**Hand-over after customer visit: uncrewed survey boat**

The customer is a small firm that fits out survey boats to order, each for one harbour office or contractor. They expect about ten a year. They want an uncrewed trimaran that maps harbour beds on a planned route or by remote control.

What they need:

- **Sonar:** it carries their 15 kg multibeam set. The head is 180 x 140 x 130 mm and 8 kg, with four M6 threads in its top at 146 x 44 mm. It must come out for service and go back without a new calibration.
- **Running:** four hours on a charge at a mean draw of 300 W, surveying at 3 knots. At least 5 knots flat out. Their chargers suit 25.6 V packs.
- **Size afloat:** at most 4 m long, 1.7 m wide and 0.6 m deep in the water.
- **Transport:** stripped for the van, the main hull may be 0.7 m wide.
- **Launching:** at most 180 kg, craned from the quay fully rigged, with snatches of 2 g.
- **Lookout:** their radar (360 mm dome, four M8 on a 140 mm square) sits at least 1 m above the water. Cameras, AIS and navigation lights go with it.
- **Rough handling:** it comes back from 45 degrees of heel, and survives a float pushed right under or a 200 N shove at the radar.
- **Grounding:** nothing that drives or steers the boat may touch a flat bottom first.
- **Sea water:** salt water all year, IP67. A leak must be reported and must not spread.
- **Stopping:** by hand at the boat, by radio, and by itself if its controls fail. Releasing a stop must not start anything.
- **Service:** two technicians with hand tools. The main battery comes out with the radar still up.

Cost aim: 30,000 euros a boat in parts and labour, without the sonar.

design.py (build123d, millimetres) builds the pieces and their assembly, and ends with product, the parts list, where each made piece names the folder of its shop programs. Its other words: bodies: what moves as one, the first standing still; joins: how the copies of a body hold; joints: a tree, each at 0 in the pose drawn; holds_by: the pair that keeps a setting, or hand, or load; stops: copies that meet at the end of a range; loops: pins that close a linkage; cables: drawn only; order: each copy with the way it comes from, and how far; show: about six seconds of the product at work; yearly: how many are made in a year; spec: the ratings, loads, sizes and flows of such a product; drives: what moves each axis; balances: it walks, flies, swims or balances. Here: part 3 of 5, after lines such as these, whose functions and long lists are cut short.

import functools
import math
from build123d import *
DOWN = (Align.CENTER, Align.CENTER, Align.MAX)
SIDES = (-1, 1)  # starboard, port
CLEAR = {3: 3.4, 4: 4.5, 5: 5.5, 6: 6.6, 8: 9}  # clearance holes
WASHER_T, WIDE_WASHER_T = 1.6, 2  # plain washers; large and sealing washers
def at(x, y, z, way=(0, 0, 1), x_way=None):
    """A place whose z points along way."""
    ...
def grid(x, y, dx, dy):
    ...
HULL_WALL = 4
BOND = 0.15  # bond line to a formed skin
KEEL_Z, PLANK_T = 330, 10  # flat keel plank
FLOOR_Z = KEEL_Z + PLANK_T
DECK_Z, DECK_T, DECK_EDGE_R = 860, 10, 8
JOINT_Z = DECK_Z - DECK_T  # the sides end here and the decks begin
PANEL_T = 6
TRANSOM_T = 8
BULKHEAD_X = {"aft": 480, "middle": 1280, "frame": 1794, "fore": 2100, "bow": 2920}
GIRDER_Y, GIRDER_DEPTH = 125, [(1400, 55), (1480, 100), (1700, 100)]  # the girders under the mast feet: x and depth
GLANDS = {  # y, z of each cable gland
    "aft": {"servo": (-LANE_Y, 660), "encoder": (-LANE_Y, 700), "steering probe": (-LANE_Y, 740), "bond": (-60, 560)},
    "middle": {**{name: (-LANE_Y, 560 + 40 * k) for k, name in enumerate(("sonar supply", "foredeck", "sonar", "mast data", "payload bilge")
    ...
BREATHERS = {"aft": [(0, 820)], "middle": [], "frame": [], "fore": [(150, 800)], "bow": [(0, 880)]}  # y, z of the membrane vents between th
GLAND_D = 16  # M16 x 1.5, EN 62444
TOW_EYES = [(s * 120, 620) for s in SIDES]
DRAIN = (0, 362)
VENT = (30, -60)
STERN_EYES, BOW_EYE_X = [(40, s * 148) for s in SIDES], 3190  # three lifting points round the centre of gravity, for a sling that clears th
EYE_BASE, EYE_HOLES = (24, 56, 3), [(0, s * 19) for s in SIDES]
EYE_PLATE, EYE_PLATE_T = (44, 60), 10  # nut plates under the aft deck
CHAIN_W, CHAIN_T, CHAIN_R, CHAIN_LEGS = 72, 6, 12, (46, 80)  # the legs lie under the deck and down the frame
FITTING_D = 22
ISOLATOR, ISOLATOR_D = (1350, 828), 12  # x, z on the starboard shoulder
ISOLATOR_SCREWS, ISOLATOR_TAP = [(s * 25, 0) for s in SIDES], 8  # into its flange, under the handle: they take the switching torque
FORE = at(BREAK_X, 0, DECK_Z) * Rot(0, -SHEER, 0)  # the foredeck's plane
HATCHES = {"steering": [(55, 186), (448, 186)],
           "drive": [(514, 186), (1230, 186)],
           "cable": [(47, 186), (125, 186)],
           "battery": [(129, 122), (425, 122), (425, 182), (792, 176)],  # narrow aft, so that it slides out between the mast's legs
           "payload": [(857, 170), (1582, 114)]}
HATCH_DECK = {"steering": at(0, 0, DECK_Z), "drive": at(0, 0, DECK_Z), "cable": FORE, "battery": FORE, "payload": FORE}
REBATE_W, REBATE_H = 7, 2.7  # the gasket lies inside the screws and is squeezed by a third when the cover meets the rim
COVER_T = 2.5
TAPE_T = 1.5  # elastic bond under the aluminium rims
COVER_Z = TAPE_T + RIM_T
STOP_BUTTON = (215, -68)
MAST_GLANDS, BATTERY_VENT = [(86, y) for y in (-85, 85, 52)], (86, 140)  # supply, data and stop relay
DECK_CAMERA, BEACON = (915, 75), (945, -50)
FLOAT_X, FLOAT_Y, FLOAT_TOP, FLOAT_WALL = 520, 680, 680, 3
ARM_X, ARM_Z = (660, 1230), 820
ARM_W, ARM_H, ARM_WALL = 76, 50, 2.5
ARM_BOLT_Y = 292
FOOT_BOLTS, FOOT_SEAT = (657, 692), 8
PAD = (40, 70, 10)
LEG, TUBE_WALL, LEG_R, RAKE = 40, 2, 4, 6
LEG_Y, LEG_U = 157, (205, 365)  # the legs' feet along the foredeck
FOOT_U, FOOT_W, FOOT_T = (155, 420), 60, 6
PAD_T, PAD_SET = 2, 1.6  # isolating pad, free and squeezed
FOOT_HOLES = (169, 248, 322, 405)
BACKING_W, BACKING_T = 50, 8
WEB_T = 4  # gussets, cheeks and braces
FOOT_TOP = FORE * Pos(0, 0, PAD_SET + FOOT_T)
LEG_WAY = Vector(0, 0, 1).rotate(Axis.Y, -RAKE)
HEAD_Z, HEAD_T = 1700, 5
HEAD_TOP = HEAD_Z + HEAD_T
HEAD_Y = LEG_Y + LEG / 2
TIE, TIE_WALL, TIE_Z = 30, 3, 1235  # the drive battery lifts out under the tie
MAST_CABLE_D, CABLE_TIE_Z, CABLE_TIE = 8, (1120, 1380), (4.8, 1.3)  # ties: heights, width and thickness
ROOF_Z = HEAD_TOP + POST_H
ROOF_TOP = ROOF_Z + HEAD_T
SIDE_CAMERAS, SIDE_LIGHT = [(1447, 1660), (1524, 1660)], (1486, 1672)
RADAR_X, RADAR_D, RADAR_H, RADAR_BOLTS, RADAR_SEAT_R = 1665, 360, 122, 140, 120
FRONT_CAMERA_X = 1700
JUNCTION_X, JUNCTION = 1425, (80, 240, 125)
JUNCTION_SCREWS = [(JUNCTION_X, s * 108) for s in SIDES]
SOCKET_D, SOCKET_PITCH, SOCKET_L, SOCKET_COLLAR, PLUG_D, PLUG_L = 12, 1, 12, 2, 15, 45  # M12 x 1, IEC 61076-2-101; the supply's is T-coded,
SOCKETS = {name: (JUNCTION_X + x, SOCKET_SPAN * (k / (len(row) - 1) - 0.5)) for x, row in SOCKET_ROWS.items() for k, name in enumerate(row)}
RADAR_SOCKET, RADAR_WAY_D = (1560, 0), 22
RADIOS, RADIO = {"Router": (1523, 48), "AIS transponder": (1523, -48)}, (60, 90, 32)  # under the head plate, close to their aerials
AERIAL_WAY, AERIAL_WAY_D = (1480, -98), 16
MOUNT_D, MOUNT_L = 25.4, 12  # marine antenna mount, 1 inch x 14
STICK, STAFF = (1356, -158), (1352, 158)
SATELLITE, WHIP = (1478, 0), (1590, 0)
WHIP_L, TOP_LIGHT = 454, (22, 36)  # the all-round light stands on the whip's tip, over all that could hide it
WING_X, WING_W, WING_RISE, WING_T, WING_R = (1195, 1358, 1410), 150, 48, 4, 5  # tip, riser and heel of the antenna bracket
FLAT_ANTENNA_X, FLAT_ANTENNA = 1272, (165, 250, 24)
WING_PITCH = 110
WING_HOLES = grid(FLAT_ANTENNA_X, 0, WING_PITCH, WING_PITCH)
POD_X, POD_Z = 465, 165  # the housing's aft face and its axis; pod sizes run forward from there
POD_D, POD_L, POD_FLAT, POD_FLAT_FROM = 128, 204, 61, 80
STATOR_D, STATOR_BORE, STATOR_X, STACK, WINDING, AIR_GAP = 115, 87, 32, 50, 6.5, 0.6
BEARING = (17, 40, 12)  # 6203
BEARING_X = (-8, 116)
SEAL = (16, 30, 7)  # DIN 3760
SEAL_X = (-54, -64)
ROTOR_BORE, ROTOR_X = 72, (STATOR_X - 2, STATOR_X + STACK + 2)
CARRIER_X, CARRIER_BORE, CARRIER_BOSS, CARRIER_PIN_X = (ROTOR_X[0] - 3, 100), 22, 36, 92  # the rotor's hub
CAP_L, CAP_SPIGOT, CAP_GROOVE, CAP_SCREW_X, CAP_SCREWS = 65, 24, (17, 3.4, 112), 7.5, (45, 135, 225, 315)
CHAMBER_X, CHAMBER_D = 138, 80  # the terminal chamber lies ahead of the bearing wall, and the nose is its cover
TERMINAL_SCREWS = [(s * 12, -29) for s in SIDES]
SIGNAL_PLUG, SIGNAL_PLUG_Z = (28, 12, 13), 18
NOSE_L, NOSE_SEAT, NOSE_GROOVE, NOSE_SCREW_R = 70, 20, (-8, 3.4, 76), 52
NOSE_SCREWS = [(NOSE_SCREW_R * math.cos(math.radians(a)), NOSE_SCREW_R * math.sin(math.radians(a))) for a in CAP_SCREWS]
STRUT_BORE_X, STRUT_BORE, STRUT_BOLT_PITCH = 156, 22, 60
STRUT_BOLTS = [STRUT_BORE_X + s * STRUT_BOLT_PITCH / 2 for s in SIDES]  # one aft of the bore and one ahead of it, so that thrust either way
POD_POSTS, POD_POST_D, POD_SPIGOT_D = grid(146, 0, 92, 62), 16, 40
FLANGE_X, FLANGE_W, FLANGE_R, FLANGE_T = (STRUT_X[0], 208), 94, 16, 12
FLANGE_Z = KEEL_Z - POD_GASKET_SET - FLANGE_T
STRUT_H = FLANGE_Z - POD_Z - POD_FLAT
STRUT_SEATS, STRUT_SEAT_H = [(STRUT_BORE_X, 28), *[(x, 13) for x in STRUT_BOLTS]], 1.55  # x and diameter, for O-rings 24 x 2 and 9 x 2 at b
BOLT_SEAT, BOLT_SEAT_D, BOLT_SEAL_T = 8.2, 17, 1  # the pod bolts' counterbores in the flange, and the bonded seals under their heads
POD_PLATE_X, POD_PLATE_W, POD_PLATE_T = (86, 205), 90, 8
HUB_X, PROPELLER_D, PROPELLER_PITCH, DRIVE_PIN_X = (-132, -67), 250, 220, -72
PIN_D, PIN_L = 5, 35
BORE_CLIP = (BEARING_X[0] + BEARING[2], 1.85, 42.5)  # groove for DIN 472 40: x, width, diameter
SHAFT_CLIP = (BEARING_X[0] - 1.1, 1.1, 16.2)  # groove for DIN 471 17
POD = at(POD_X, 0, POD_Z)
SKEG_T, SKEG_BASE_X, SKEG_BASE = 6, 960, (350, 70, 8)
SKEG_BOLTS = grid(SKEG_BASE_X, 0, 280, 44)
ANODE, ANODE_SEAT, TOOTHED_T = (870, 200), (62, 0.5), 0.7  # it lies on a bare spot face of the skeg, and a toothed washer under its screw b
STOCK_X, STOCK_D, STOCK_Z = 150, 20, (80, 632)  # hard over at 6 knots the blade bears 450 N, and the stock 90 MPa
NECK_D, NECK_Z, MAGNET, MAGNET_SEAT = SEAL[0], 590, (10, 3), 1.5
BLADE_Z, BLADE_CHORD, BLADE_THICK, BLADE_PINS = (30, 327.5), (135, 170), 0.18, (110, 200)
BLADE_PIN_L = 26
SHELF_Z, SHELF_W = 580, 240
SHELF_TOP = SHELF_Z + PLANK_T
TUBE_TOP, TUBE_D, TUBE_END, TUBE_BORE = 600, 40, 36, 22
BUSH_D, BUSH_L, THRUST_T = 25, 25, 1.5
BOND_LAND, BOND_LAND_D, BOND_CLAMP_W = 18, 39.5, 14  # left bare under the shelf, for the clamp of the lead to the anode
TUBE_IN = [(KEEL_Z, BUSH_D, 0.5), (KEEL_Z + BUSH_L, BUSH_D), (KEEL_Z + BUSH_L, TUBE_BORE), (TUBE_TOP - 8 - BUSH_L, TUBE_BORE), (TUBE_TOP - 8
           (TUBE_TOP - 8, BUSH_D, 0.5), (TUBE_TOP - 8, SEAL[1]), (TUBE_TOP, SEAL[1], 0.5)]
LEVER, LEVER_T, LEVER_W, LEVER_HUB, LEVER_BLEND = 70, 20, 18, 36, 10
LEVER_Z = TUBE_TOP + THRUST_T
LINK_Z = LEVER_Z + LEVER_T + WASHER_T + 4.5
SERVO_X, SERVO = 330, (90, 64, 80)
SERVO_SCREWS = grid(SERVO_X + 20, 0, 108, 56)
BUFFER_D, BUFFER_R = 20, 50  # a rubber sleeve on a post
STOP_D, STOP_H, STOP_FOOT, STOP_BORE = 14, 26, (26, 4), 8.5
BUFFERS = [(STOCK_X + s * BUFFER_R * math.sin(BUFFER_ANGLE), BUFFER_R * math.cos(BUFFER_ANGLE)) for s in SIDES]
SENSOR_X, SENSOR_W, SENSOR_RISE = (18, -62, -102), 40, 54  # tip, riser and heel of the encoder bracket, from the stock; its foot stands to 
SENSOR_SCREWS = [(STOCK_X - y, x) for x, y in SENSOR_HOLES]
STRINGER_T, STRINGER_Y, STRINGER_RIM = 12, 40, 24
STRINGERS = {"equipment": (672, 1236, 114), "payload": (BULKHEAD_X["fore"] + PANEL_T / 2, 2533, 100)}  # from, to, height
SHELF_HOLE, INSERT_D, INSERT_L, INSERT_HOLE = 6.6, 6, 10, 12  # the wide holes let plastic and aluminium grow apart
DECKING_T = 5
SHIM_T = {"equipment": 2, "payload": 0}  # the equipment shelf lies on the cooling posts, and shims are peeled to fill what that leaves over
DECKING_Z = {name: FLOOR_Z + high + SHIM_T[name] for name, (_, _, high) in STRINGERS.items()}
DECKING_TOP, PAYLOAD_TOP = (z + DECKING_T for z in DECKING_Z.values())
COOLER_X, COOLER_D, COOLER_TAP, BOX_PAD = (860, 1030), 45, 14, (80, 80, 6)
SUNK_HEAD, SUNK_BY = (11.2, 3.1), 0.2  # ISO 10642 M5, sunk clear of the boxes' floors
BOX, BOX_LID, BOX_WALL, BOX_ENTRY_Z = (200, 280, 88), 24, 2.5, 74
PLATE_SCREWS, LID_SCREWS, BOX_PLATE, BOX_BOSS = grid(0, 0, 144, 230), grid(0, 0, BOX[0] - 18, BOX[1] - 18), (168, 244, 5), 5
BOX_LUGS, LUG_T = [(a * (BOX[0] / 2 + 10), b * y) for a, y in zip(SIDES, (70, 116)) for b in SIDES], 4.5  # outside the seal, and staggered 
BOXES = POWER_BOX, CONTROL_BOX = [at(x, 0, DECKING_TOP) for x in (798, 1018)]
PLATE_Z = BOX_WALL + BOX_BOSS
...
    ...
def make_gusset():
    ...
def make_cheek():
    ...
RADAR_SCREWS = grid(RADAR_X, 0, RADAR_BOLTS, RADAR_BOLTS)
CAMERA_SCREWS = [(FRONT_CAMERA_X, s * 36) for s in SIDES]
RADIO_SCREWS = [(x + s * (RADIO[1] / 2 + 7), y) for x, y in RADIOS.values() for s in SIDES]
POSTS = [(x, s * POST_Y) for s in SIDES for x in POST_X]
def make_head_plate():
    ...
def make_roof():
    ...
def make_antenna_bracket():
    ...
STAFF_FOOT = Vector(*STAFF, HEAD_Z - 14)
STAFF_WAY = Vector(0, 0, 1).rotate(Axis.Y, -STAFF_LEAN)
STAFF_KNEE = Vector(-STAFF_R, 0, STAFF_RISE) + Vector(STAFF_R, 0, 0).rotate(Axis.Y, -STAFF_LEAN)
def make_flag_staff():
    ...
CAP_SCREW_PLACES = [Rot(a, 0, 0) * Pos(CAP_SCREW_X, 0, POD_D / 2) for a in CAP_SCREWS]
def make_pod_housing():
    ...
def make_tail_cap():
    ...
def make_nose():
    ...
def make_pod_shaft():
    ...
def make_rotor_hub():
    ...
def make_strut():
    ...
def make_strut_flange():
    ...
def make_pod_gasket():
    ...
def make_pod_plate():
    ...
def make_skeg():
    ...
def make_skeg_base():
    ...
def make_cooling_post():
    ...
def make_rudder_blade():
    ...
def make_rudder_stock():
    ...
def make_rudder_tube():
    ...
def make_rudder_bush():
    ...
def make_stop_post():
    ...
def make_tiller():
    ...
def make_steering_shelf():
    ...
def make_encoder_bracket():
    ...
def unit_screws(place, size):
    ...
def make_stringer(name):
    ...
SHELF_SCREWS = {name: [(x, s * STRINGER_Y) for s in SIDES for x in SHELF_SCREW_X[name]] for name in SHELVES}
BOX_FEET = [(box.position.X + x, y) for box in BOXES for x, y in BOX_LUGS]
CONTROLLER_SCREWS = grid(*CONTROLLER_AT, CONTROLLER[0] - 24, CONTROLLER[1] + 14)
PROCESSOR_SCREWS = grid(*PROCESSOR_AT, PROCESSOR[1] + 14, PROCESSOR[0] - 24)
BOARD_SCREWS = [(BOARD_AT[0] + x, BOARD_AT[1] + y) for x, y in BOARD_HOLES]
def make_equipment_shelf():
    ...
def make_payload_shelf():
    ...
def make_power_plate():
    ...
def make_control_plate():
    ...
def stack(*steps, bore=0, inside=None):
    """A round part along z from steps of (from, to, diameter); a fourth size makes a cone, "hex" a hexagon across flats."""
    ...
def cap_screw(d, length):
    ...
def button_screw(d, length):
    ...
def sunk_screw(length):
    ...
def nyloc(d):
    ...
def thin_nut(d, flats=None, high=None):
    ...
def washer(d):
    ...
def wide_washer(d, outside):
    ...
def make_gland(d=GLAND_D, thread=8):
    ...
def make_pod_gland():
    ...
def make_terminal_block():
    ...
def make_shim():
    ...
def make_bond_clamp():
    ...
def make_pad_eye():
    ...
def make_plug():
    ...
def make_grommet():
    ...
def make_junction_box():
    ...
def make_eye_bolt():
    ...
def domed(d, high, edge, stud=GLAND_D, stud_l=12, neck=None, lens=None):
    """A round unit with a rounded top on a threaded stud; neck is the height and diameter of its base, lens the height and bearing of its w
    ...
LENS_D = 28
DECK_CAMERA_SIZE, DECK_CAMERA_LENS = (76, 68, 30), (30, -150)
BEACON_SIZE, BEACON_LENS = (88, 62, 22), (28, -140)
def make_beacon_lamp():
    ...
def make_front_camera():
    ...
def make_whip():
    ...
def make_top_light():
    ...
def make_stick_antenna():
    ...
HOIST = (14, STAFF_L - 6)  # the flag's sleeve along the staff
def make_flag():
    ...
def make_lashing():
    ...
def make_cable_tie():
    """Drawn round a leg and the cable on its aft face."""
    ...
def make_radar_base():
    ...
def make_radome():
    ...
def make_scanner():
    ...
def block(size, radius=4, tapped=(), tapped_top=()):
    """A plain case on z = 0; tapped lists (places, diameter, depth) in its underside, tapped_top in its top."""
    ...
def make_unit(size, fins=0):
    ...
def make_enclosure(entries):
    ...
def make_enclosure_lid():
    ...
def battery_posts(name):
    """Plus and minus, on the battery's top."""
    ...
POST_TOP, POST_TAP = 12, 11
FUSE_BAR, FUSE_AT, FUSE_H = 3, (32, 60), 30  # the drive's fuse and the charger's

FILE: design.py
def make_terminal_fuse():
    with BuildPart() as fuse:
        add(flat(oblong(-11, FUSE_AT[1], 22, 3), FUSE_BAR, [([(0, 0)], 8.4)]))
        with Locations(*[(x, 0) for x in FUSE_AT]):
            add(block((26, 26, FUSE_H), 2))
    return fuse.part


def make_strap(name):
    _, width, high = BATTERIES[name][1]
    with BuildPart() as strap:
        with BuildSketch(Plane.YZ):
            with Locations((0, high)):
                Rectangle(44, 16)  # cam buckle
            for t, mode in ((STRAP_T, Mode.ADD), (0, Mode.SUBTRACT)):
                half = [(-TRAY_T - t, TRAY_W / 2 + t), (TRAY_H + 6, TRAY_W / 2 + t), (high + t, width / 2 + t)]
                add(outline([(y, z) for z, y in both_sides(half)], 5.5 + t), mode=mode)
        extrude(amount=STRAP_W / 2, both=True)
    return strap.part


SLOTS, SLOT_R, SLOT = 24, 49.5, (8, 6)


def make_stator():
    with BuildPart() as stator:
        add(stack((0, STACK, STATOR_D), bore=STATOR_BORE))
        with Locations((0, 0, STACK / 2)):
            with PolarLocations(SLOT_R, SLOTS):
                Box(*SLOT, STACK, mode=Mode.SUBTRACT)
    return stator.part


def make_windings():
    with BuildPart() as windings:
        for z in (-WINDING, STACK):
            add(stack((z, z + WINDING, STATOR_D - 6), bore=STATOR_BORE + 2.6))
        with Locations((0, 0, STACK / 2)):
            with PolarLocations(SLOT_R, SLOTS):
                Box(*SLOT, STACK)
    return windings.part


def make_rotor():
    with BuildPart() as rotor:
        add(stack((-2, STACK + 2, STATOR_BORE - 2 * AIR_GAP), bore=ROTOR_BORE))
        with Locations((0, 0, STACK / 2)):
            with PolarLocations(STATOR_BORE / 2 - AIR_GAP, 28):
                Box(7, 0.5, STACK + 4, mode=Mode.SUBTRACT)
    return rotor.part


def make_lip_seal():
    r, h, w = SEAL[0] / 2, (SEAL[1] - SEAL[0]) / 2, SEAL[2]
    ring = [(0.93, 0), (1, 0.1), (1, 0.9), (0.93, 1), (0.76, 1), (0.72, 0.95), (0.72, 0.28)]
    lip = [(0.3, 0.28), (0.25, 0.42), (0.3, 0.56), (0.36, 0.8), (0.3, 0.95), (0.23, 0.95), (0, 0.72), (0.205, 0.28), (0.22, 0)]
    with BuildPart() as seal:
        with BuildSketch(Plane.XZ):
            add(outline([(r + a * h, b * w) for a, b in ring] + [(r + a * w, b * w) for a, b in lip]))
        revolve(axis=Axis.Z)
    return seal.part


def o_ring(bore, cord):
    with BuildPart() as ring:
        Torus((bore + cord) / 2, cord / 2)
    return ring.part


def circlip(inner, outer, thick, gap):
    with BuildPart() as ring:
        add(stack((0, thick, outer), bore=inner))
        Box(gap, outer, thick, align=(Align.CENTER, Align.MAX, Align.MIN), mode=Mode.SUBTRACT)
    return ring.part


PROPELLER_BLADE = [(17, 50, 10, 0), (45, 66, 8, 3), (75, 78, 6, 10), (100, 66, 4.2, 19), (114, 44, 3, 26), (PROPELLER_D / 2 - 5, 16, 2, 31)]  # radius, chord, thickness, skew


def make_propeller():
    middle = sum(HUB_X) / 2
    with BuildPart() as blade:
        for r, chord, thick, skew in PROPELLER_BLADE:
            slope = math.atan(PROPELLER_PITCH / (2 * math.pi * r))
            with BuildSketch(Plane((middle - skew / 5, skew, r), (math.sin(slope), -math.cos(slope), 0), (0, 0, 1))):
                with BuildLine():
                    for s in SIDES:
                        ThreePointArc((-chord / 2, 0), (0, s * thick / 2), (chord / 2, 0))
                make_face()
        loft()
    with BuildPart() as propeller:
        add(turned([(HUB_X[0], 38, 2), (middle, 50), (HUB_X[1], 51, 1)]))
        with Locations(*[Rot(a, 0, 0) for a in (0, 120, 240)]):
            add(blade.part)
        with Locations(Rot(0, 90, 0)):
            Hole(SEAL[0] / 2 + 0.05)
        with Locations((DRIVE_PIN_X - PIN_D / 2, 0, 0)):
            Box(10, PIN_D + 0.1, 38, align=(Align.MIN, Align.CENTER, Align.CENTER), mode=Mode.SUBTRACT)
    return propeller.part


SERVO_FLANGE = 6


def make_servo_case():
    with BuildPart() as case:
        extrude(oblong(20 - SERVO[0] / 2, 20 + SERVO[0] / 2, SERVO[1], 5), SERVO[2], dir=(0, 0, -1))
        extrude(oblong(-42, 82, 76, 6), SERVO_FLANGE, dir=(0, 0, 1))
        with Locations(*[(x - SERVO_X, y) for x, y in SERVO_SCREWS]):
            Hole(CLEAR[5] / 2)
        with Locations((0, 0, SERVO_FLANGE)):
            Hole(NECK_D / 2 + 0.03, 30)
    return case.part


def make_servo_output():
    with BuildPart() as shaft:
        add(stack((SERVO_FLANGE - 29.9, SERVO_FLANGE + 0.1, NECK_D), (SERVO_FLANGE + 0.1, LEVER_Z - SHELF_TOP, 24), (LEVER_Z - SHELF_TOP, LEVER_Z + LEVER_T - SHELF_TOP, NECK_D)))
        with Locations(at(0, 0, LEVER_Z + LEVER_T / 2 - SHELF_TOP, (1, 0, 0))):
            Cylinder(PIN_D / 2, 2 * NECK_D, mode=Mode.SUBTRACT)
    return shaft.part


BALL_D, ROD_END_L = 12.7, 30


def make_rod_end():
    with BuildPart() as end:
        Cylinder(9, 6.75)
        with Locations(Rot(0, 90, 0)):
            add(stack((7.7, ROD_END_L - 5, 10), (ROD_END_L - 5, ROD_END_L, 11, "hex"), inside=stack((ROD_END_L - 12, ROD_END_L, 6))))
        Sphere(BALL_D / 2 + 0.03, mode=Mode.SUBTRACT)
    return end.part


def make_rod_end_ball():
    with BuildPart() as ball:
        Sphere(BALL_D / 2)
        Box(BALL_D + 1, BALL_D + 1, 9, mode=Mode.INTERSECT)
        Hole(6 / 2)
    return ball.part


def make_pump():
    return stack((0, 22, 58), (22, 92, 54), (92, 100, 54, 44), (100, PUMP_H, 19), inside=stack((60, PUMP_H, 14)))


SPINDLE_TOP, ISOLATOR_SEAT = 18.1, -HULL_WALL - 2 * BOND


def make_isolator():
    with BuildPart() as switch:
        with Locations((0, 0, -HULL_WALL - 10)):
            Box(44, 44, 46, align=DOWN)
        with BuildSketch(Plane.XY.offset(ISOLATOR_SEAT)):
            SlotOverall(66, 18)
        extrude(amount=-10)
        with Locations(*[(x, y, ISOLATOR_SEAT) for x, y in ISOLATOR_SCREWS]):
            Hole(5 / 2, ISOLATOR_TAP)
        add(stack((ISOLATOR_SEAT, 8, ISOLATOR_D), (8, SPINDLE_TOP, 8), inside=stack((SPINDLE_TOP - 14, SPINDLE_TOP, 5))))
    return switch.part


def make_isolator_handle():
    with BuildPart() as handle:
        add(stack((6, 9, 20)))
        with BuildSketch(Plane.XY.offset(9)):
            SlotOverall(72, 20)
        extrude(amount=9)
        fillet(handle.edges().group_by(Axis.Z)[-1], 3)
        add(stack((0, 8.1, ISOLATOR_D + 0.2), (8.1, SPINDLE_TOP, 8.1)), mode=Mode.SUBTRACT)
    return handle.part


def make_stop_button():
    with BuildPart() as button:
        add(stack((-47, -13, 21), (-13, 0, 22), (0, 11, 29.5), (11, 20, 18), (20, 39, 40)))
        fillet(button.edges().group_by(Axis.Z)[-1], 9)
    return button.part


# ---- Where each copy stands
def on(place, points, z=0, way=(0, 0, 1)):
    return [place * at(x, y, z, way) for x, y in points]


def across(x, y=0, z=0):
    """A plate drawn as y, z, with its aft face at x."""
    return at(x, y, z, (1, 0, 0))


def along(y, x=0, z=0, x_way=None):
    """A plate drawn as x, z, with its port face at y."""
    return at(x, y, z, (0, -1, 0), x_way)


def in_pod(x, way=1):
    return POD * at(x, 0, 0, (way, 0, 0))


def feet(z, thickness):
    """The plates under the mast's legs; the port one is turned over."""
    return [FORE * Pos(0, -LEG_Y, z), FORE * at(0, LEG_Y, z + thickness, BELOW)]


def on_chainplate(z, way=(0, 0, 1)):
    """Along its bolts, aft from its hanging leg."""
    return [CHAINPLATE * hole * at(0, 0, z, way) for hole in CHAIN_HOLES]


def lens_place(unit, size, lens):
    return unit * Rot(0, 0, lens[1]) * at(size[0] / 2 - 8, 0, lens[0], (1, 0, 0))


HERE, BELOW = Location(), (0, 0, -1)
FLOATS = [at(FLOAT_X, s * FLOAT_Y, 0) for s in SIDES]
ARMS = [at(x, 0, 0) * Rot(0, 0, turn) for turn in (0, 180) for x in ARM_X]
COVER_TOP = COVER_Z + COVER_T
LEVERS = [(STOCK_X, 0), (SERVO_X, 0)]
BALLS = [(x, LEVER) for x, _ in LEVERS]
SKEG_Z = KEEL_Z - SKEG_BASE[2]

STRUT_FOOT = POD * Pos(0, 0, POD_FLAT)
STRUT_RINGS = (STRUT_SEAT_H / 2, STRUT_H - STRUT_SEAT_H / 2)
POD_PLATE_TOP = FLOOR_Z + POD_PLATE_T
BOND_CLAMP_Z = SHELF_Z - BOND_LAND / 2
WELL_AT = at(WELL_X, 0, 0)
LID_TOP = WELL_TOP + WELL_LID_T
SONAR_TOP = SONAR_Z + SONAR[2]
BOARD_Z = PLATE_TOP + STANDOFF
SEATED = BOND / 2  # sealant under the skin fittings and their nuts
PLUG_Z = HEAD_TOP - SOCKET_COLLAR
CHEEK_Y = HEAD_Y + WEB_T
UNDER_DECK = -HULL_WALL - BACKING_T
FUSE_PLACE = at(BATTERIES["drive"][0], 0, BATTERY_Z + BATTERIES["drive"][1][2] + POST_TOP) * Pos(*battery_posts("drive")[0])
DECK_UNITS = on(FORE, [DECK_CAMERA, BEACON], COVER_TOP)

PLACES = {
    "Keel plank": [at(0, 0, KEEL_Z)], "Starboard side": [HERE], "Port side": [HERE], "Transom": [across(0)], "Aft deck": [at(0, 0, JOINT_Z)], "Foredeck": [HERE], "Beak cap": [HERE],
    "Aft bulkhead": [across(BULKHEAD_X["aft"] - PANEL_T / 2)], "Middle bulkhead": [across(BULKHEAD_X["middle"] - PANEL_T / 2)], "Mast frame": [across(BULKHEAD_X["frame"] - PANEL_T / 2)],
    "Fore bulkhead": [across(BULKHEAD_X["fore"] - PANEL_T / 2)], "Bow bulkhead": [across(BULKHEAD_X["bow"] - PANEL_T / 2)], "Bow foam": [HERE],
    "Mast girder": [along(s * GIRDER_Y + PLANK_T / 2) for s in SIDES],
    "Starboard bow rail": [HERE], "Port bow rail": [HERE],
    "Starboard sheer strap": [HERE], "Port sheer strap": [HERE],
    **{name: [at(sum(span) / 2, 0, 0) * Rot(0, 0, turn) for turn in (0, 180)] for name, span in INWALE_X.items()},
    "Lifting eye": EYES, "Lifting eye screw": [p for eye in EYES for p in on(eye, EYE_HOLES, EYE_BASE[2])],
    "Stern eye plate": on(HERE, STERN_EYES, JOINT_Z - EYE_PLATE_T), "Bow eye plate": [CHAINPLATE], "Beak frame": [HERE],
    "Bow eye bolt": on_chainplate(0), "Bow eye washer": on_chainplate(-CHAIN_T - PLANK_T, BELOW), "Bow eye nut": on_chainplate(-CHAIN_T - PLANK_T - WASHER_T, BELOW),
    **{f"{name.title()} hatch {part}": [HATCH_DECK[name] * Pos(0, 0, z)] for name in HATCHES for part, z in (("tape", 0), ("rim", TAPE_T), ("gasket", COVER_Z - REBATE_H), ("cover", COVER_Z))},
    "Hatch screw": [p for name in HATCHES for p in on(HATCH_DECK[name], hatch_screws(name), COVER_TOP)],
    "Bulkhead gland": [across(BULKHEAD_X[name] + PANEL_T / 2, y, z) for name in GLANDS for y, z in GLANDS[name].values()],
    "Drain plug": [at(0, *DRAIN, (-1, 0, 0))], "Vent plug": [at(*VENT, DECK_Z), *on(FORE, [BATTERY_VENT], COVER_TOP)],
    "Bulkhead vent": [at(BULKHEAD_X[name] - PANEL_T / 2, y, z, (-1, 0, 0)) for name in BREATHERS for y, z in BREATHERS[name]],
    "Towing eye": [at(0, y, z, (-1, 0, 0), (0, 0, 1)) for y, z in TOW_EYES],
    "Towing eye washer": [across(TRANSOM_T, y, z) for y, z in TOW_EYES], "Towing eye nut": [across(TRANSOM_T + WIDE_WASHER_T, y, z) for y, z in TOW_EYES],
    "Bilge outlet": [p * Pos(0, 0, SEATED) for p in OUTLET_PLACES], "Charge socket": [CHARGE_PLACE], "Well vent": [WELL_VENT_PLACE * Pos(0, 0, SEATED)],
    "Fitting nut": [p * at(0, 0, -HULL_WALL - SEATED, BELOW) for p in FITTING_PLACES],
    "Battery isolator": [ISOLATOR_PLACE], "Isolator handle": [ISOLATOR_PLACE], "Handle screw": [ISOLATOR_PLACE * Pos(0, 0, SPINDLE_TOP)], "Isolator nut": [ISOLATOR_PLACE * Pos(0, 0, BOND)],
    "Isolator screw washer": on(ISOLATOR_PLACE, ISOLATOR_SCREWS, SEATED), "Isolator screw": on(ISOLATOR_PLACE, ISOLATOR_SCREWS, SEATED + WIDE_WASHER_T),

    "Float starboard shell": FLOATS, "Float port shell": FLOATS, "Float keel strap": FLOATS, "Float foam": FLOATS, "Float transom": [f * across(0) for f in FLOATS],
    "Float deck": [FLOATS[0] * Pos(0, 0, FLOAT_JOINT), FLOATS[1] * at(0, 0, FLOAT_TOP, BELOW)],
    "Float pad": [at(x, s * (FLOAT_Y - PAD_Y), FLOAT_JOINT - PAD[2]) for s in SIDES for x in ARM_X],
    "Starboard float rail": FLOATS[:1], "Port float rail": FLOATS[1:],
    "Cross tube": [at(x, 0, ARM_Z) for x in ARM_X], "Cross tube knee": ARMS, "Arm": ARMS, "Arm root": ARMS, "Arm foot": ARMS,
    "Arm bolt": [a * at(0, -ARM_BOLT_Y, ARM_Z + ARM_H / 2) for a in ARMS], "Arm nut": [a * at(0, -ARM_BOLT_Y, ARM_Z - ARM_H / 2, BELOW) for a in ARMS],
    "Float bolt washer": [a * at(0, -y, FLOAT_TOP + FOOT_SEAT) for a in ARMS for y in FOOT_BOLTS],
    "Float bolt": [a * at(0, -y, FLOAT_TOP + FOOT_SEAT + WASHER_T) for a in ARMS for y in FOOT_BOLTS],

    "Mast backing plate": on(FORE, [(0, s * LEG_Y) for s in SIDES], UNDER_DECK), "Mast foot pad": feet(0, PAD_T),
    "Mast foot": feet(PAD_SET, FOOT_T), "Mast gusset": [FOOT_TOP * along(y) for y in (-HEAD_Y, CHEEK_Y)],
    "Mast bolt washer": on(FOOT_TOP, [(u, s * LEG_Y) for s in SIDES for u in FOOT_HOLES]), "Mast bolt": on(FOOT_TOP, [(u, s * LEG_Y) for s in SIDES for u in FOOT_HOLES], WASHER_T),
    **{name: [Location(leg_point(k) + Vector(0, s * LEG_Y, 0), (0, -RAKE, 0)) for s in SIDES] for k, name in enumerate(("Aft mast leg", "Fore mast leg"))},
    "Mast brace": [along(y, BRACE_ENDS[0].X, BRACE_ENDS[0].Z, tuple(BRACE_ENDS[1] - BRACE_ENDS[0])) for y in (WEB_T - TIE_L / 2, TIE_L / 2)],
    "Mast tie": [along(TIE_L / 2, leg_point(1, TIE_Z).X, TIE_Z, tuple(LEG_WAY))],
    "Cable tie": [Location(leg_point(0, z) + Vector(0, s * LEG_Y, 0), (0, -RAKE, 0)) for s in SIDES for z in CABLE_TIE_Z],
    "Head plate": [at(0, 0, HEAD_Z)], "Head cheek": [along(y) for y in (-HEAD_Y, CHEEK_Y)], "Head post": on(HERE, POSTS, HEAD_TOP), "Head roof": [at(0, 0, ROOF_Z)],
    "Antenna bracket": [at(0, 0, ROOF_TOP)], "Flat antenna": [at(FLAT_ANTENNA_X, 0, ROOF_TOP + WING_RISE + WING_T)], "Flat antenna screw": on(HERE, WING_HOLES, ROOF_TOP + WING_RISE, BELOW),
    **{f"Radar {part}": [at(RADAR_X, 0, HEAD_TOP)] for part in ("base", "dome", "scanner")}, "Radar bolt": on(HERE, RADAR_SCREWS, HEAD_Z, BELOW),
    "Junction box": [at(JUNCTION_X, 0, HEAD_TOP)], "Junction box screw": on(HERE, JUNCTION_SCREWS, HEAD_Z, BELOW),
    "Mast supply plug": on(HERE, [SOCKETS["supply"]], PLUG_Z, BELOW),
    "Mast plug": on(HERE, [*[place for name, place in SOCKETS.items() if name != "supply"], RADAR_SOCKET], PLUG_Z, BELOW), "Grommet": [at(*AERIAL_WAY, HEAD_Z)],
    **{name: [at(*place, HEAD_Z, BELOW, (0, 1, 0))] for name, place in RADIOS.items()}, "Radio screw": on(HERE, RADIO_SCREWS, HEAD_Z - UNIT_FLANGE, BELOW),
    "Front camera": [at(FRONT_CAMERA_X, 0, HEAD_Z, BELOW)], "Front camera screw": on(HERE, CAMERA_SCREWS, HEAD_Z - UNIT_FLANGE, BELOW),
    "Side camera": [at(x, s * CHEEK_Y, z, (0, s, 0)) for s in SIDES for x, z in SIDE_CAMERAS],
    "Camera lock nut": [at(x, s * HEAD_Y, z, (0, -s, 0)) for s in SIDES for x, z in SIDE_CAMERAS],
    "Antenna lock nut": [*on(HERE, [SATELLITE, WHIP], ROOF_Z, BELOW), at(*STICK, HEAD_Z, BELOW)],
    "Starboard light": [at(SIDE_LIGHT[0], -CHEEK_Y, SIDE_LIGHT[1], (0, -1, 0))], "Port light": [at(SIDE_LIGHT[0], CHEEK_Y, SIDE_LIGHT[1], (0, 1, 0))],
    "Light lock nut": [at(SIDE_LIGHT[0], s * HEAD_Y, SIDE_LIGHT[1], (0, -s, 0)) for s in SIDES],
    "Masthead light": [at(*WHIP, ROOF_TOP + WHIP_L)], "Satellite antenna": [at(*SATELLITE, ROOF_TOP)], "Whip aerial": [at(*WHIP, ROOF_TOP)], "Stick antenna": [at(*STICK, HEAD_TOP)],
    "Flag staff": [at(*STAFF_FOOT)], "Flag": [at(*STAFF_FOOT)],
    "Flag lashing": [at(*(STAFF_FOOT + STAFF_KNEE + STAFF_WAY * place), way=tuple(STAFF_WAY * -s)) for s, place in zip(SIDES, HOIST)], "Staff nut": [at(*STAFF, HEAD_TOP), at(*STAFF, HEAD_Z, BELOW)],
    "Stop button": on(FORE, [STOP_BUTTON], COVER_TOP), "Stop button nut": on(FORE, [STOP_BUTTON], COVER_Z, BELOW), "Deck gland": on(FORE, MAST_GLANDS, COVER_TOP),
    "Deck camera": DECK_UNITS[:1], "Beacon base": DECK_UNITS[1:], "Beacon lamp": [DECK_UNITS[1] * Pos(0, 0, BEACON_SIZE[1])],
    "Deck camera window": [lens_place(DECK_UNITS[0], DECK_CAMERA_SIZE, DECK_CAMERA_LENS)], "Beacon sounder": [lens_place(DECK_UNITS[1], BEACON_SIZE, BEACON_LENS)],
    "Deck lock nut": on(FORE, [*MAST_GLANDS, BATTERY_VENT, DECK_CAMERA, BEACON], COVER_Z, BELOW),

    "Pod housing": [POD], "Pod tail cap": [POD], "Pod nose": [POD * Pos(POD_L, 0, 0)], "Pod shaft": [POD], "Propeller": [POD],
    "Rotor hub": [POD], "Rotor hub pin": [POD * Pos(CARRIER_PIN_X, 0, -PIN_L / 2)],
    "Propeller motor stator": [in_pod(STATOR_X)], "Propeller motor windings": [in_pod(STATOR_X)], "Propeller motor rotor": [in_pod(STATOR_X)],
    "Pod bearing inner ring": [in_pod(x) for x in BEARING_X], "Pod bearing outer ring": [in_pod(x) for x in BEARING_X],
    "Shaft circlip": [in_pod(SHAFT_CLIP[0] + 0.1)], "Bore circlip": [in_pod(BORE_CLIP[0])], "Pod shaft seal": [in_pod(x + SEAL[2], -1) for x in SEAL_X],
    "Tail cap O-ring": [in_pod(CAP_GROOVE[0] + CAP_GROOVE[1] / 2)], "Tail cap screw": [POD * p for p in CAP_SCREW_PLACES],
    "Nose O-ring": [in_pod(POD_L + NOSE_GROOVE[0] + NOSE_GROOVE[1] / 2)], "Nose screw washer": on(in_pod(POD_L), NOSE_SCREWS, NOSE_SEAT), "Nose screw": on(in_pod(POD_L), NOSE_SCREWS, NOSE_SEAT + 1),
    "Pod terminal block": [in_pod(CHAMBER_X)], "Terminal block screw": on(in_pod(CHAMBER_X), TERMINAL_SCREWS, UNIT_FLANGE), "Pod signal plug": on(in_pod(CHAMBER_X), [(0, SIGNAL_PLUG_Z)]),
    "Drive pin": [POD * Pos(DRIVE_PIN_X, 0, -PIN_L / 2)], "Propeller washer": [in_pod(HUB_X[0], -1)], "Propeller nut": [in_pod(HUB_X[0] - 2.5, -1)],
    "Pod strut": [STRUT_FOOT], "Strut O-ring": [STRUT_FOOT * Pos(STRUT_BORE_X, 0, z) for z in STRUT_RINGS],
    "Pod bolt O-ring": [STRUT_FOOT * Pos(x, 0, z) for z in STRUT_RINGS for x in STRUT_BOLTS],
    "Strut flange": [at(POD_X, 0, FLANGE_Z)], "Strut gasket": [at(POD_X, 0, FLANGE_Z + FLANGE_T)], "Pod gland": [at(POD_X + STRUT_BORE_X, 0, FLOOR_Z)], "Pod backing plate": [at(POD_X, 0, FLOOR_Z)],
    "Flange bolt washer": on(at(POD_X, 0, POD_PLATE_TOP), POD_POSTS), "Flange bolt": on(at(POD_X, 0, POD_PLATE_TOP), POD_POSTS, WASHER_T),
    "Pod bolt washer": [at(POD_X + x, 0, FLANGE_Z + BOLT_SEAT) for x in STRUT_BOLTS], "Pod bolt": [at(POD_X + x, 0, FLANGE_Z + BOLT_SEAT + BOLT_SEAL_T) for x in STRUT_BOLTS],
    "Skeg": [along(SKEG_T / 2)], "Skeg base": [at(0, 0, SKEG_Z)], "Skeg bolt washer": on(HERE, SKEG_BOLTS, FLOOR_Z), "Skeg bolt": on(HERE, SKEG_BOLTS, FLOOR_Z + WIDE_WASHER_T),
    "Anode": [along(ANODE_SEAT[1] - SKEG_T / 2, *ANODE)], "Anode washer": [at(ANODE[0], SKEG_T / 2, ANODE[1], (0, 1, 0))], "Anode screw": [at(ANODE[0], SKEG_T / 2 + TOOTHED_T, ANODE[1], (0, 1, 0))],
    "Cooling post": [at(x, 0, KEEL_Z) for x in COOLER_X], "Cooling post screw": [at(x, 0, DECKING_TOP - SUNK_BY) for x in COOLER_X],
    "Pod leak probe": [POD * at(BEARING_X[1], 0, POD_PROBE_Z, (-1, 0, 0))],

    "Rudder blade": [at(STOCK_X, 0, 0)], "Rudder stock": [at(STOCK_X, 0, 0)], "Rudder tube": [at(STOCK_X, 0, 0)], "Bonding clamp": [at(STOCK_X, 0, BOND_CLAMP_Z)],
    "Blade pin": [along(BLADE_PIN_L / 2, STOCK_X, z) for z in BLADE_PINS], "Rudder bush": [at(STOCK_X, 0, z) for z in (KEEL_Z, TUBE_IN[4][0])],
    "Rudder seal": [at(STOCK_X, 0, TUBE_TOP - 1, BELOW)], "Lower thrust washer": [at(STOCK_X, 0, BLADE_Z[1])], "Upper thrust washer": [at(STOCK_X, 0, TUBE_TOP)],
    "Tiller": on(HERE, LEVERS, LEVER_Z), "Tiller pin": [across(x - PIN_L / 2, 0, LEVER_Z + LEVER_T / 2) for x, _ in LEVERS],
    "Link washer": on(HERE, BALLS, LEVER_Z + LEVER_T), "Rod end ball": on(HERE, BALLS, LINK_Z), "Link screw": on(HERE, BALLS, LINK_Z + 4.5),
    "Rod end": [at(STOCK_X, LEVER, LINK_Z), at(SERVO_X, LEVER, LINK_Z, x_way=(-1, 0, 0))], "Link rod": [across(SERVO_X - ROD_END_L + 10, LEVER, LINK_Z)],
    "Link nut": [across(STOCK_X + ROD_END_L, LEVER, LINK_Z), at(SERVO_X - ROD_END_L, LEVER, LINK_Z, (-1, 0, 0))],
    "Steering shelf": [at(0, 0, SHELF_Z)], "Steering servo": [at(SERVO_X, 0, SHELF_TOP)], "Steering servo output": [at(SERVO_X, 0, SHELF_TOP)],
    "Servo screw": on(HERE, SERVO_SCREWS, SHELF_TOP + SERVO_FLANGE),
    "Rudder stop post": on(HERE, BUFFERS, SHELF_TOP), "Rudder stop buffer": on(HERE, BUFFERS, SHELF_TOP + STOP_FOOT[1]), "Stop post bolt": on(HERE, BUFFERS, SHELF_TOP + STOP_H),
    "Stop post washer": on(HERE, BUFFERS, SHELF_Z, BELOW), "Stop post nut": on(HERE, BUFFERS, SHELF_Z - WIDE_WASHER_T, BELOW),
    "Encoder bracket": [at(STOCK_X, 0, SHELF_TOP, x_way=(0, 1, 0))], "Encoder bracket screw": on(HERE, SENSOR_SCREWS, SHELF_TOP + WING_T),
    "Rudder encoder": [at(STOCK_X, 0, SHELF_TOP + SENSOR_RISE + WING_T)], "Encoder magnet": [at(STOCK_X, 0, STOCK_Z[1] - MAGNET_SEAT)],

    **{f"{name.title()} stringer": [along(s * STRINGER_Y + STRINGER_T / 2, 0, FLOOR_Z) for s in SIDES] for name in STRINGERS},
    **{f"{name.title()} shelf": [at(0, 0, z)] for name, z in DECKING_Z.items()},
    "Stringer insert": [p for name, z in DECKING_Z.items() for p in on(HERE, SHELF_SCREWS[name], z - SHIM_T[name])],
    "Shelf shim": on(HERE, SHELF_SCREWS["equipment"], DECKING_Z["equipment"] - SHIM_T["equipment"]),
    "Stringer screw": [p for name, z in DECKING_Z.items() for p in on(HERE, SHELF_SCREWS[name], z + DECKING_T)],
    "Power box": [POWER_BOX], "Electronics box": [CONTROL_BOX], "Power plate": [POWER_BOX * Pos(0, 0, PLATE_Z)], "Electronics plate": [CONTROL_BOX * Pos(0, 0, PLATE_Z)],
    "Box lid": [box * Pos(0, 0, BOX[2]) for box in BOXES], "Plate thermal pad": [box * Pos(0, 0, BOX_WALL) for box in BOXES],
    "Box screw": on(HERE, BOX_FEET, DECKING_TOP + LUG_T), "Plate screw": [p for box in BOXES for p in on(box, PLATE_SCREWS, PLATE_TOP)],
    "Lid screw": [p for box in BOXES for p in on(box, LID_SCREWS, BOX[2] + BOX_LID)],
    **{name: on(box, [place], PLATE_TOP) for box, units in ((POWER_BOX, POWER_UNITS), (CONTROL_BOX, CONTROL_UNITS)) for name, (place, _) in units.items()},
    "Unit screw": [p for box, units in ((POWER_BOX, POWER_UNITS), (CONTROL_BOX, CONTROL_UNITS)) for unit in units.values() for p in on(box, unit_screws(*unit), PLATE_TOP + UNIT_FLANGE)],
    "Board standoff": on(CONTROL_BOX, BOARD_SCREWS, PLATE_TOP), "Watchdog board": on(CONTROL_BOX, [BOARD_AT], BOARD_Z), "Board screw": on(CONTROL_BOX, BOARD_SCREWS, BOARD_Z + BOARD[2]),
    "Motor controller": on(HERE, [CONTROLLER_AT], DECKING_TOP), "Sonar processor": [at(*PROCESSOR_AT, PAYLOAD_TOP, x_way=(0, 1, 0))],
    "Shelf screw": on(HERE, CONTROLLER_SCREWS, DECKING_TOP + UNIT_FLANGE) + on(HERE, PROCESSOR_SCREWS, PAYLOAD_TOP + UNIT_FLANGE),
    "Bilge pump": on(HERE, PUMPS.values(), FLOOR_Z), "Leak probe": on(HERE, PROBES.values(), FLOOR_Z),
    "Tray bearer": [at(x, 0, FLOOR_Z) for x in BEARER_X], "Battery tray": [at(sum(TRAY_X) / 2, 0, TRAY_Z)], "Drive battery": [at(BATTERIES["drive"][0], 0, BATTERY_Z)], "Auxiliary battery": [at(BATTERIES["auxiliary"][0], 0, BATTERY_Z)],
    "Terminal fuse": [FUSE_PLACE], "Terminal bolt": [FUSE_PLACE * Pos(0, 0, FUSE_BAR)],
    "Long battery strap": [at(x, 0, BATTERY_Z) for x in STRAP_X[:2]], "Short battery strap": [at(STRAP_X[2], 0, BATTERY_Z)],
    "Well side": [along(y, WELL_X, FLOOR_Z) for y in (-WELL[1] / 2, WELL[1] / 2 + WELL_WALL)], "Well end": [across(WELL_X + x, 0, FLOOR_Z) for x in (-WELL[0] / 2 - WELL_WALL, WELL[0] / 2)],
    "Well rim": [WELL_AT * Pos(0, 0, WELL_TOP - WELL_RIM_T)], "Well gasket": [WELL_AT * Pos(0, 0, WELL_TOP - REBATE_H)], "Well lid": [WELL_AT * Pos(0, 0, WELL_TOP)],
    "Well screw": on(WELL_AT, WELL_SCREWS, LID_TOP), "Well dowel": on(WELL_AT, WELL_DOWELS, WELL_TOP - WELL_RIM_T), "Well hose tail": on(WELL_AT, [WELL_BLEED], LID_TOP),
    "Well socket": on(WELL_AT, [SONAR_LEAD], LID_TOP), "Sonar plug": on(WELL_AT, [SONAR_LEAD], WELL_TOP - SOCKET_COLLAR, BELOW) + on(WELL_AT, [SONAR_LEAD], LID_TOP + SOCKET_FLANGE),
    "Sonar head": [WELL_AT * Pos(0, 0, SONAR_Z)], "Sonar hanger": [WELL_AT * Pos(0, 0, SONAR_TOP) * Rot(0, 0, turn) for turn in (0, 180)], "Sonar screw": on(WELL_AT, HANGER_FOOT, SONAR_TOP + HANGER_T),
    "Hanger washer": on(WELL_AT, HANGER_TOP, LID_TOP), "Hanger screw": on(WELL_AT, HANGER_TOP, LID_TOP + WIDE_WASHER_T), "Hanger nut": on(WELL_AT, HANGER_TOP, WELL_TOP - HANGER_T, BELOW),
}


def placed(name, piece):
    return [place * piece for place in PLACES[name]]


if __name__ == "__main__":
    assembly = Compound(children=[
        *placed("Keel plank", make_keel_plank()),  # Keel plank
        *placed("Starboard side", make_starboard_side()),  # Starboard side
        *placed("Port side", make_port_side()),  # Port side
        *placed("Transom", make_transom()),  # Transom
        *placed("Aft deck", make_aft_deck()),  # Aft deck
        *placed("Foredeck", make_foredeck()),  # Foredeck
        *placed("Beak cap", make_beak_cap()),  # Beak cap
        *placed("Aft bulkhead", make_bulkhead("aft")),  # Aft bulkhead
        *placed("Middle bulkhead", make_bulkhead("middle")),  # Middle bulkhead
        *placed("Mast frame", make_bulkhead("frame")),  # Mast frame
        *placed("Fore bulkhead", make_bulkhead("fore")),  # Fore bulkhead
        *placed("Bow bulkhead", make_bulkhead("bow")),  # Bow bulkhead
        *placed("Beak frame", make_beak_frame()),  # Beak frame
        *placed("Mast girder", make_girder()),  # Mast girder
        *placed("Bow foam", make_bow_foam()),  # Bow foam
        *placed("Starboard bow rail", make_bow_rail(-1)),  # Starboard bow rail
        *placed("Port bow rail", make_bow_rail(1)),  # Port bow rail
        *placed("Starboard sheer strap", make_sheer_strap(-1)),  # Starboard sheer strap
        *placed("Port sheer strap", make_sheer_strap(1)),  # Port sheer strap
        *placed("Steering bay inwale", make_inwale("Steering bay inwale")),  # Steering bay inwale
        *placed("Short inwale", make_inwale("Short inwale")),  # Short inwale
        *placed("Drive bay inwale", make_inwale("Drive bay inwale")),  # Drive bay inwale
        *placed("Lifting eye", make_pad_eye()),  # Lifting eye
        *placed("Lifting eye screw", button_screw(6, 25)),  # Lifting eye screw
        *placed("Stern eye plate", make_eye_plate()),  # Stern eye plate
        *placed("Bow eye plate", make_chainplate()),  # Bow eye plate
        *placed("Bow eye bolt", cap_screw(6, 30)),  # Bow eye bolt
        *placed("Bow eye washer", stack((0, WASHER_T, 18), bore=6.4)),  # Bow eye washer
        *placed("Bow eye nut", nyloc(6)),  # Bow eye nut
        *placed("Steering hatch tape", make_rim_tape("steering")),  # Steering hatch tape
        *placed("Steering hatch rim", make_rim("steering")),  # Steering hatch rim
        *placed("Steering hatch gasket", make_gasket("steering")),  # Steering hatch gasket
        *placed("Steering hatch cover", make_cover("steering")),  # Steering hatch cover
        *placed("Drive hatch tape", make_rim_tape("drive")),  # Drive hatch tape
        *placed("Drive hatch rim", make_rim("drive")),  # Drive hatch rim
        *placed("Drive hatch gasket", make_gasket("drive")),  # Drive hatch gasket
        *placed("Drive hatch cover", make_cover("drive")),  # Drive hatch cover
        *placed("Cable hatch tape", make_rim_tape("cable")),  # Cable hatch tape
        *placed("Cable hatch rim", make_rim("cable")),  # Cable hatch rim
        *placed("Cable hatch gasket", make_gasket("cable")),  # Cable hatch gasket
        *placed("Cable hatch cover", make_cover("cable")),  # Cable hatch cover
        *placed("Battery hatch tape", make_rim_tape("battery")),  # Battery hatch tape
        *placed("Battery hatch rim", make_rim("battery")),  # Battery hatch rim
        *placed("Battery hatch gasket", make_gasket("battery")),  # Battery hatch gasket
        *placed("Battery hatch cover", make_cover("battery")),  # Battery hatch cover
        *placed("Payload hatch tape", make_rim_tape("payload")),  # Payload hatch tape
        *placed("Payload hatch rim", make_rim("payload")),  # Payload hatch rim
        *placed("Payload hatch gasket", make_gasket("payload")),  # Payload hatch gasket
        *placed("Payload hatch cover", make_cover("payload")),  # Payload hatch cover
        *placed("Hatch screw", button_screw(5, 12)),  # Hatch screw
        *placed("Bulkhead gland", make_gland()),  # Bulkhead gland
        *placed("Drain plug", stack((-10, 0, GLAND_D), (0, 2, 24), (2, 7, 17, "hex"))),  # Drain plug
        *placed("Vent plug", domed(20, 7, 3, stud_l=10)),  # Vent plug
        *placed("Bulkhead vent", domed(20, 7, 3, stud_l=10)),  # Bulkhead vent
        *placed("Towing eye", make_eye_bolt()),  # Towing eye
        *placed("Towing eye washer", wide_washer(8, 22)),  # Towing eye washer
        *placed("Towing eye nut", nyloc(8)),  # Towing eye nut
        *placed("Bilge outlet", stack((-36, -14, 19), (-14, 0, FITTING_D), (0, 4, 38, 34), bore=14)),  # Bilge outlet
        *placed("Charge socket", stack((-30, -14, 20), (-14, 0, FITTING_D), (0, 3, 32), (3, 14, 27))),  # Charge socket

        *placed("Well vent", stack((-36, -14, 10), (-14, 0, FITTING_D), (0, 4, 38, 34), bore=7)),  # Well vent
        *placed("Fitting nut", thin_nut(FITTING_D, 30, 6)),  # Fitting nut
        *placed("Battery isolator", make_isolator()),  # Battery isolator
        *placed("Isolator handle", make_isolator_handle()),  # Isolator handle
        *placed("Handle screw", button_screw(5, 12)),  # Handle screw
        *placed("Isolator nut", thin_nut(ISOLATOR_D, 17, 5)),  # Isolator nut
        *placed("Isolator screw washer", wide_washer(5, 12)),  # Isolator screw washer
        *placed("Isolator screw", button_screw(5, 12)),  # Isolator screw
        *placed("Float starboard shell", make_float_shell(-1)),  # Float starboard shell
        *placed("Float port shell", make_float_shell(1)),  # Float port shell
        *placed("Float keel strap", make_keel_strap()),  # Float keel strap
        *placed("Float foam", make_float_foam()),  # Float foam
        *placed("Float transom", make_float_transom()),  # Float transom
        *placed("Float deck", make_float_deck()),  # Float deck
        *placed("Float pad", make_float_pad()),  # Float pad
        *placed("Starboard float rail", make_float_rail(-1)),  # Starboard float rail
        *placed("Port float rail", make_float_rail(1)),  # Port float rail
        *placed("Cross tube", make_cross_tube()),  # Cross tube
        *placed("Cross tube knee", make_knee()),  # Cross tube knee
        *placed("Arm", make_arm()),  # Arm
        *placed("Arm root", make_arm_root()),  # Arm root
        *placed("Arm foot", make_arm_foot()),  # Arm foot
        *placed("Arm bolt", button_screw(8, 60)),  # Arm bolt
        *placed("Arm nut", nyloc(8)),  # Arm nut
        *placed("Float bolt washer", washer(8)),  # Float bolt washer
        *placed("Float bolt", cap_screw(8, 25)),  # Float bolt
        *placed("Mast backing plate", make_backing_plate()),  # Mast backing plate
        *placed("Mast foot pad", make_foot_pad()),  # Mast foot pad
        *placed("Mast foot", make_mast_foot()),  # Mast foot
        *placed("Mast gusset", make_gusset()),  # Mast gusset
        *placed("Mast bolt washer", washer(8)),  # Mast bolt washer
        *placed("Mast bolt", cap_screw(8, 25)),  # Mast bolt
        *placed("Aft mast leg", make_leg(0)),  # Aft mast leg
        *placed("Fore mast leg", make_leg(1)),  # Fore mast leg
        *placed("Mast brace", make_brace()),  # Mast brace
        *placed("Mast tie", make_tie()),  # Mast tie
        *placed("Cable tie", make_cable_tie()),  # Cable tie
        *placed("Head plate", make_head_plate()),  # Head plate
        *placed("Head cheek", make_cheek()),  # Head cheek
        *placed("Head post", make_post()),  # Head post
        *placed("Head roof", make_roof()),  # Head roof
        *placed("Antenna bracket", make_antenna_bracket()),  # Antenna bracket
        *placed("Flat antenna", block(FLAT_ANTENNA, 8, [(grid(0, 0, WING_PITCH, WING_PITCH), 5, 11)])),  # Flat antenna
        *placed("Flat antenna screw", cap_screw(5, 12)),  # Flat antenna screw
        *placed("Radar base", make_radar_base()),  # Radar base
        *placed("Radar scanner", make_scanner()),  # Radar scanner
        *placed("Radar dome", make_radome()),  # Radar dome
        *placed("Radar bolt", cap_screw(8, 20)),  # Radar bolt
        *placed("Junction box", make_junction_box()),  # Junction box
        *placed("Junction box screw", cap_screw(5, 12)),  # Junction box screw
        *placed("Mast plug", make_plug()),  # Mast plug
        *placed("Mast supply plug", make_plug()),  # Mast supply plug
        *placed("Grommet", make_grommet()),  # Grommet
        *placed("Router", make_unit(RADIO)),  # Router
        *placed("AIS transponder", make_unit(RADIO)),  # AIS transponder
        *placed("Radio screw", cap_screw(4, 8)),  # Radio screw
        *placed("Front camera", make_front_camera()),  # Front camera
        *placed("Front camera screw", cap_screw(4, 8)),  # Front camera screw
        *placed("Side camera", domed(30, 14, 6)),  # Side camera
        *placed("Starboard light", domed(24, 12, 5)),  # Starboard light
        *placed("Port light", domed(24, 12, 5)),  # Port light
        *placed("Masthead light", make_top_light()),  # Masthead light
        *placed("Light lock nut", thin_nut(GLAND_D, 22, 5)),  # Light lock nut
        *placed("Camera lock nut", thin_nut(GLAND_D, 22, 5)),  # Camera lock nut
        *placed("Antenna lock nut", thin_nut(MOUNT_D, 32, 6)),  # Antenna lock nut
        *placed("Satellite antenna", domed(128, 118, 52, MOUNT_D, MOUNT_L, (42, 56))),  # Satellite antenna
        *placed("Whip aerial", make_whip()),  # Whip aerial
        *placed("Stick antenna", make_stick_antenna()),  # Stick antenna
        *placed("Flag staff", make_flag_staff()),  # Flag staff
        *placed("Flag", make_flag()),  # Flag
        *placed("Flag lashing", make_lashing()),  # Flag lashing
        *placed("Staff nut", thin_nut(8)),  # Staff nut
        *placed("Stop button", make_stop_button()),  # Stop button
        *placed("Stop button nut", thin_nut(FITTING_D, 30, 6)),  # Stop button nut
        *placed("Deck gland", make_gland()),  # Deck gland
        *placed("Deck camera", domed(*DECK_CAMERA_SIZE, lens=DECK_CAMERA_LENS)),  # Deck camera
        *placed("Deck camera window", stack((0, 6, LENS_D))),  # Deck camera window
        *placed("Beacon base", domed(*BEACON_SIZE, lens=BEACON_LENS)),  # Beacon base
        *placed("Beacon lamp", make_beacon_lamp()),  # Beacon lamp
        *placed("Beacon sounder", stack((0, 6, LENS_D))),  # Beacon sounder
        *placed("Deck lock nut", thin_nut(GLAND_D, 22, 5)),  # Deck lock nut
        *placed("Pod housing", make_pod_housing()),  # Pod housing
        *placed("Pod tail cap", make_tail_cap()),  # Pod tail cap
        *placed("Pod nose", make_nose()),  # Pod nose
        *placed("Pod shaft", make_pod_shaft()),  # Pod shaft
        *placed("Propeller", make_propeller()),  # Propeller
        *placed("Rotor hub", make_rotor_hub()),  # Rotor hub
        *placed("Rotor hub pin", stack((0, PIN_L, PIN_D))),  # Rotor hub pin
        *placed("Propeller motor stator", make_stator()),  # Propeller motor stator
        *placed("Propeller motor windings", make_windings()),  # Propeller motor windings
        *placed("Propeller motor rotor", make_rotor()),  # Propeller motor rotor
        *placed("Pod bearing inner ring", stack((0, BEARING[2], 24.4), bore=BEARING[0])),  # Pod bearing inner ring
        *placed("Pod bearing outer ring", stack((0, BEARING[2], BEARING[1]), bore=24.9)),  # Pod bearing outer ring
        *placed("Shaft circlip", circlip(SHAFT_CLIP[2], 21, 1, 3.3)),  # Shaft circlip
        *placed("Bore circlip", circlip(35, BORE_CLIP[2], 1.75, 7)),  # Bore circlip
        *placed("Pod shaft seal", make_lip_seal()),  # Pod shaft seal
        *placed("Tail cap O-ring", o_ring(CAP_GROOVE[2], 2.5)),  # Tail cap O-ring
        *placed("Tail cap screw", button_screw(5, 12)),  # Tail cap screw
        *placed("Nose O-ring", o_ring(NOSE_GROOVE[2], 2.5)),  # Nose O-ring
        *placed("Nose screw washer", washer(5)),  # Nose screw washer
        *placed("Nose screw", cap_screw(5, 30)),  # Nose screw
        *placed("Pod terminal block", make_terminal_block()),  # Pod terminal block
        *placed("Terminal block screw", cap_screw(4, 10)),  # Terminal block screw
        *placed("Pod signal plug", block(SIGNAL_PLUG, 1)),  # Pod signal plug
        *placed("Drive pin", stack((0, PIN_L, PIN_D))),  # Drive pin
        *placed("Propeller washer", washer(12)),  # Propeller washer
        *placed("Propeller nut", nyloc(12)),  # Propeller nut
        *placed("Pod strut", make_strut()),  # Pod strut
        *placed("Strut O-ring", o_ring(24, 2)),  # Strut O-ring
        *placed("Pod bolt O-ring", o_ring(9, 2)),  # Pod bolt O-ring
        *placed("Strut flange", make_strut_flange()),  # Strut flange
        *placed("Strut gasket", make_pod_gasket()),  # Strut gasket
        *placed("Pod backing plate", make_pod_plate()),  # Pod backing plate
        *placed("Pod gland", make_pod_gland()),  # Pod gland
        *placed("Pod bolt washer", stack((0, BOLT_SEAL_T, 14), bore=8.4)),  # Pod bolt washer
        *placed("Pod bolt", cap_screw(8, 110)),  # Pod bolt
        *placed("Flange bolt washer", washer(8)),  # Flange bolt washer
        *placed("Flange bolt", cap_screw(8, 25)),  # Flange bolt
        *placed("Skeg", make_skeg()),  # Skeg
        *placed("Skeg base", make_skeg_base()),  # Skeg base
        *placed("Skeg bolt washer", wide_washer(8, 22)),  # Skeg bolt washer
        *placed("Skeg bolt", cap_screw(8, 20)),  # Skeg bolt
        *placed("Anode", stack((0, 14, 60, 44), inside=stack((0, 12, 6)))),  # Anode
        *placed("Anode washer", stack((0, TOOTHED_T, 11), bore=6.4)),  # Anode washer
        *placed("Anode screw", cap_screw(6, 16)),  # Anode screw
        *placed("Cooling post", make_cooling_post()),  # Cooling post
        *placed("Cooling post screw", sunk_screw(16)),  # Cooling post screw
        *placed("Pod leak probe", block(PROBE, 2)),  # Pod leak probe
        *placed("Rudder blade", make_rudder_blade()),  # Rudder blade
        *placed("Rudder stock", make_rudder_stock()),  # Rudder stock
        *placed("Rudder tube", make_rudder_tube()),  # Rudder tube
        *placed("Bonding clamp", make_bond_clamp()),  # Bonding clamp
        *placed("Blade pin", stack((0, BLADE_PIN_L, PIN_D))),  # Blade pin
        *placed("Rudder bush", make_rudder_bush()),  # Rudder bush
        *placed("Rudder seal", make_lip_seal()),  # Rudder seal
        *placed("Lower thrust washer", stack((0, THRUST_T, 34), bore=STOCK_D + 0.4)),  # Lower thrust washer
        *placed("Upper thrust washer", stack((0, THRUST_T, 34), bore=NECK_D + 0.4)),  # Upper thrust washer
        *placed("Tiller", make_tiller()),  # Tiller
        *placed("Tiller pin", stack((0, PIN_L, PIN_D))),  # Tiller pin
        *placed("Link washer", washer(6)),  # Link washer
        *placed("Rod end ball", make_rod_end_ball()),  # Rod end ball
        *placed("Link screw", cap_screw(6, 20)),  # Link screw
        *placed("Rod end", make_rod_end()),  # Rod end
        *placed("Link rod", stack((-140, 0, 6))),  # Link rod
        *placed("Link nut", thin_nut(6)),  # Link nut
        *placed("Steering shelf", make_steering_shelf()),  # Steering shelf
        *placed("Steering servo", make_servo_case()),  # Steering servo
        *placed("Steering servo output", make_servo_output()),  # Steering servo output
        *placed("Servo screw", cap_screw(5, 16)),  # Servo screw
        *placed("Rudder stop post", make_stop_post()),  # Rudder stop post
        *placed("Rudder stop buffer", stack((0, STOP_H - STOP_FOOT[1], BUFFER_D), bore=STOP_D)),  # Rudder stop buffer
        *placed("Stop post bolt", cap_screw(8, 50)),  # Stop post bolt
        *placed("Stop post washer", wide_washer(8, 24)),  # Stop post washer
        *placed("Stop post nut", nyloc(8)),  # Stop post nut
        *placed("Encoder bracket", make_encoder_bracket()),  # Encoder bracket
        *placed("Encoder bracket screw", cap_screw(5, 14)),  # Encoder bracket screw
        *placed("Rudder encoder", stack((-11.5, 0, GLAND_D), (0, 6, 22, "hex"), (6, 16, 18))),  # Rudder encoder
        *placed("Encoder magnet", stack((0, MAGNET[1], MAGNET[0]))),  # Encoder magnet
        *placed("Equipment stringer", make_stringer("equipment")),  # Equipment stringer
        *placed("Payload stringer", make_stringer("payload")),  # Payload stringer
        *placed("Stringer insert", stack((-INSERT_L, 0, INSERT_D), bore=5)),  # Stringer insert
        *placed("Shelf shim", make_shim()),  # Shelf shim
        *placed("Stringer screw", button_screw(5, 16)),  # Stringer screw
        *placed("Equipment shelf", make_equipment_shelf()),  # Equipment shelf
        *placed("Payload shelf", make_payload_shelf()),  # Payload shelf
        *placed("Power box", make_enclosure(POWER_ENTRIES)),  # Power box
        *placed("Electronics box", make_enclosure(CONTROL_ENTRIES)),  # Electronics box
        *placed("Power plate", make_power_plate()),  # Power plate
        *placed("Electronics plate", make_control_plate()),  # Electronics plate
        *placed("Box lid", make_enclosure_lid()),  # Box lid
        *placed("Plate thermal pad", block(BOX_PAD, 1)),  # Plate thermal pad
        *placed("Box screw", cap_screw(4, 10)),  # Box screw
        *placed("Plate screw", cap_screw(4, 10)),  # Plate screw
        *placed("Lid screw", cap_screw(4, 35)),  # Lid screw
        *placed("Converter", make_unit(POWER_UNITS["Converter"][1], 4)),  # Converter
        *placed("Charge diode", make_unit(POWER_UNITS["Charge diode"][1])),  # Charge diode
        *placed("Fuse", make_unit(POWER_UNITS["Fuse"][1])),  # Fuse
        *placed("Contactor", make_unit(POWER_UNITS["Contactor"][1])),  # Contactor
        *placed("Shunt", make_unit(POWER_UNITS["Shunt"][1])),  # Shunt
        *placed("Battery monitor", make_unit(POWER_UNITS["Battery monitor"][1])),  # Battery monitor
        *placed("Precharge resistor", make_unit(POWER_UNITS["Precharge resistor"][1])),  # Precharge resistor
        *placed("Precharge relay", make_unit(POWER_UNITS["Precharge relay"][1])),  # Precharge relay
        *placed("Terminal strip", make_unit(POWER_UNITS["Terminal strip"][1])),  # Terminal strip
        *placed("Computer", make_unit(CONTROL_UNITS["Computer"][1], 8)),  # Computer
        *placed("Autopilot", make_unit(CONTROL_UNITS["Autopilot"][1])),  # Autopilot
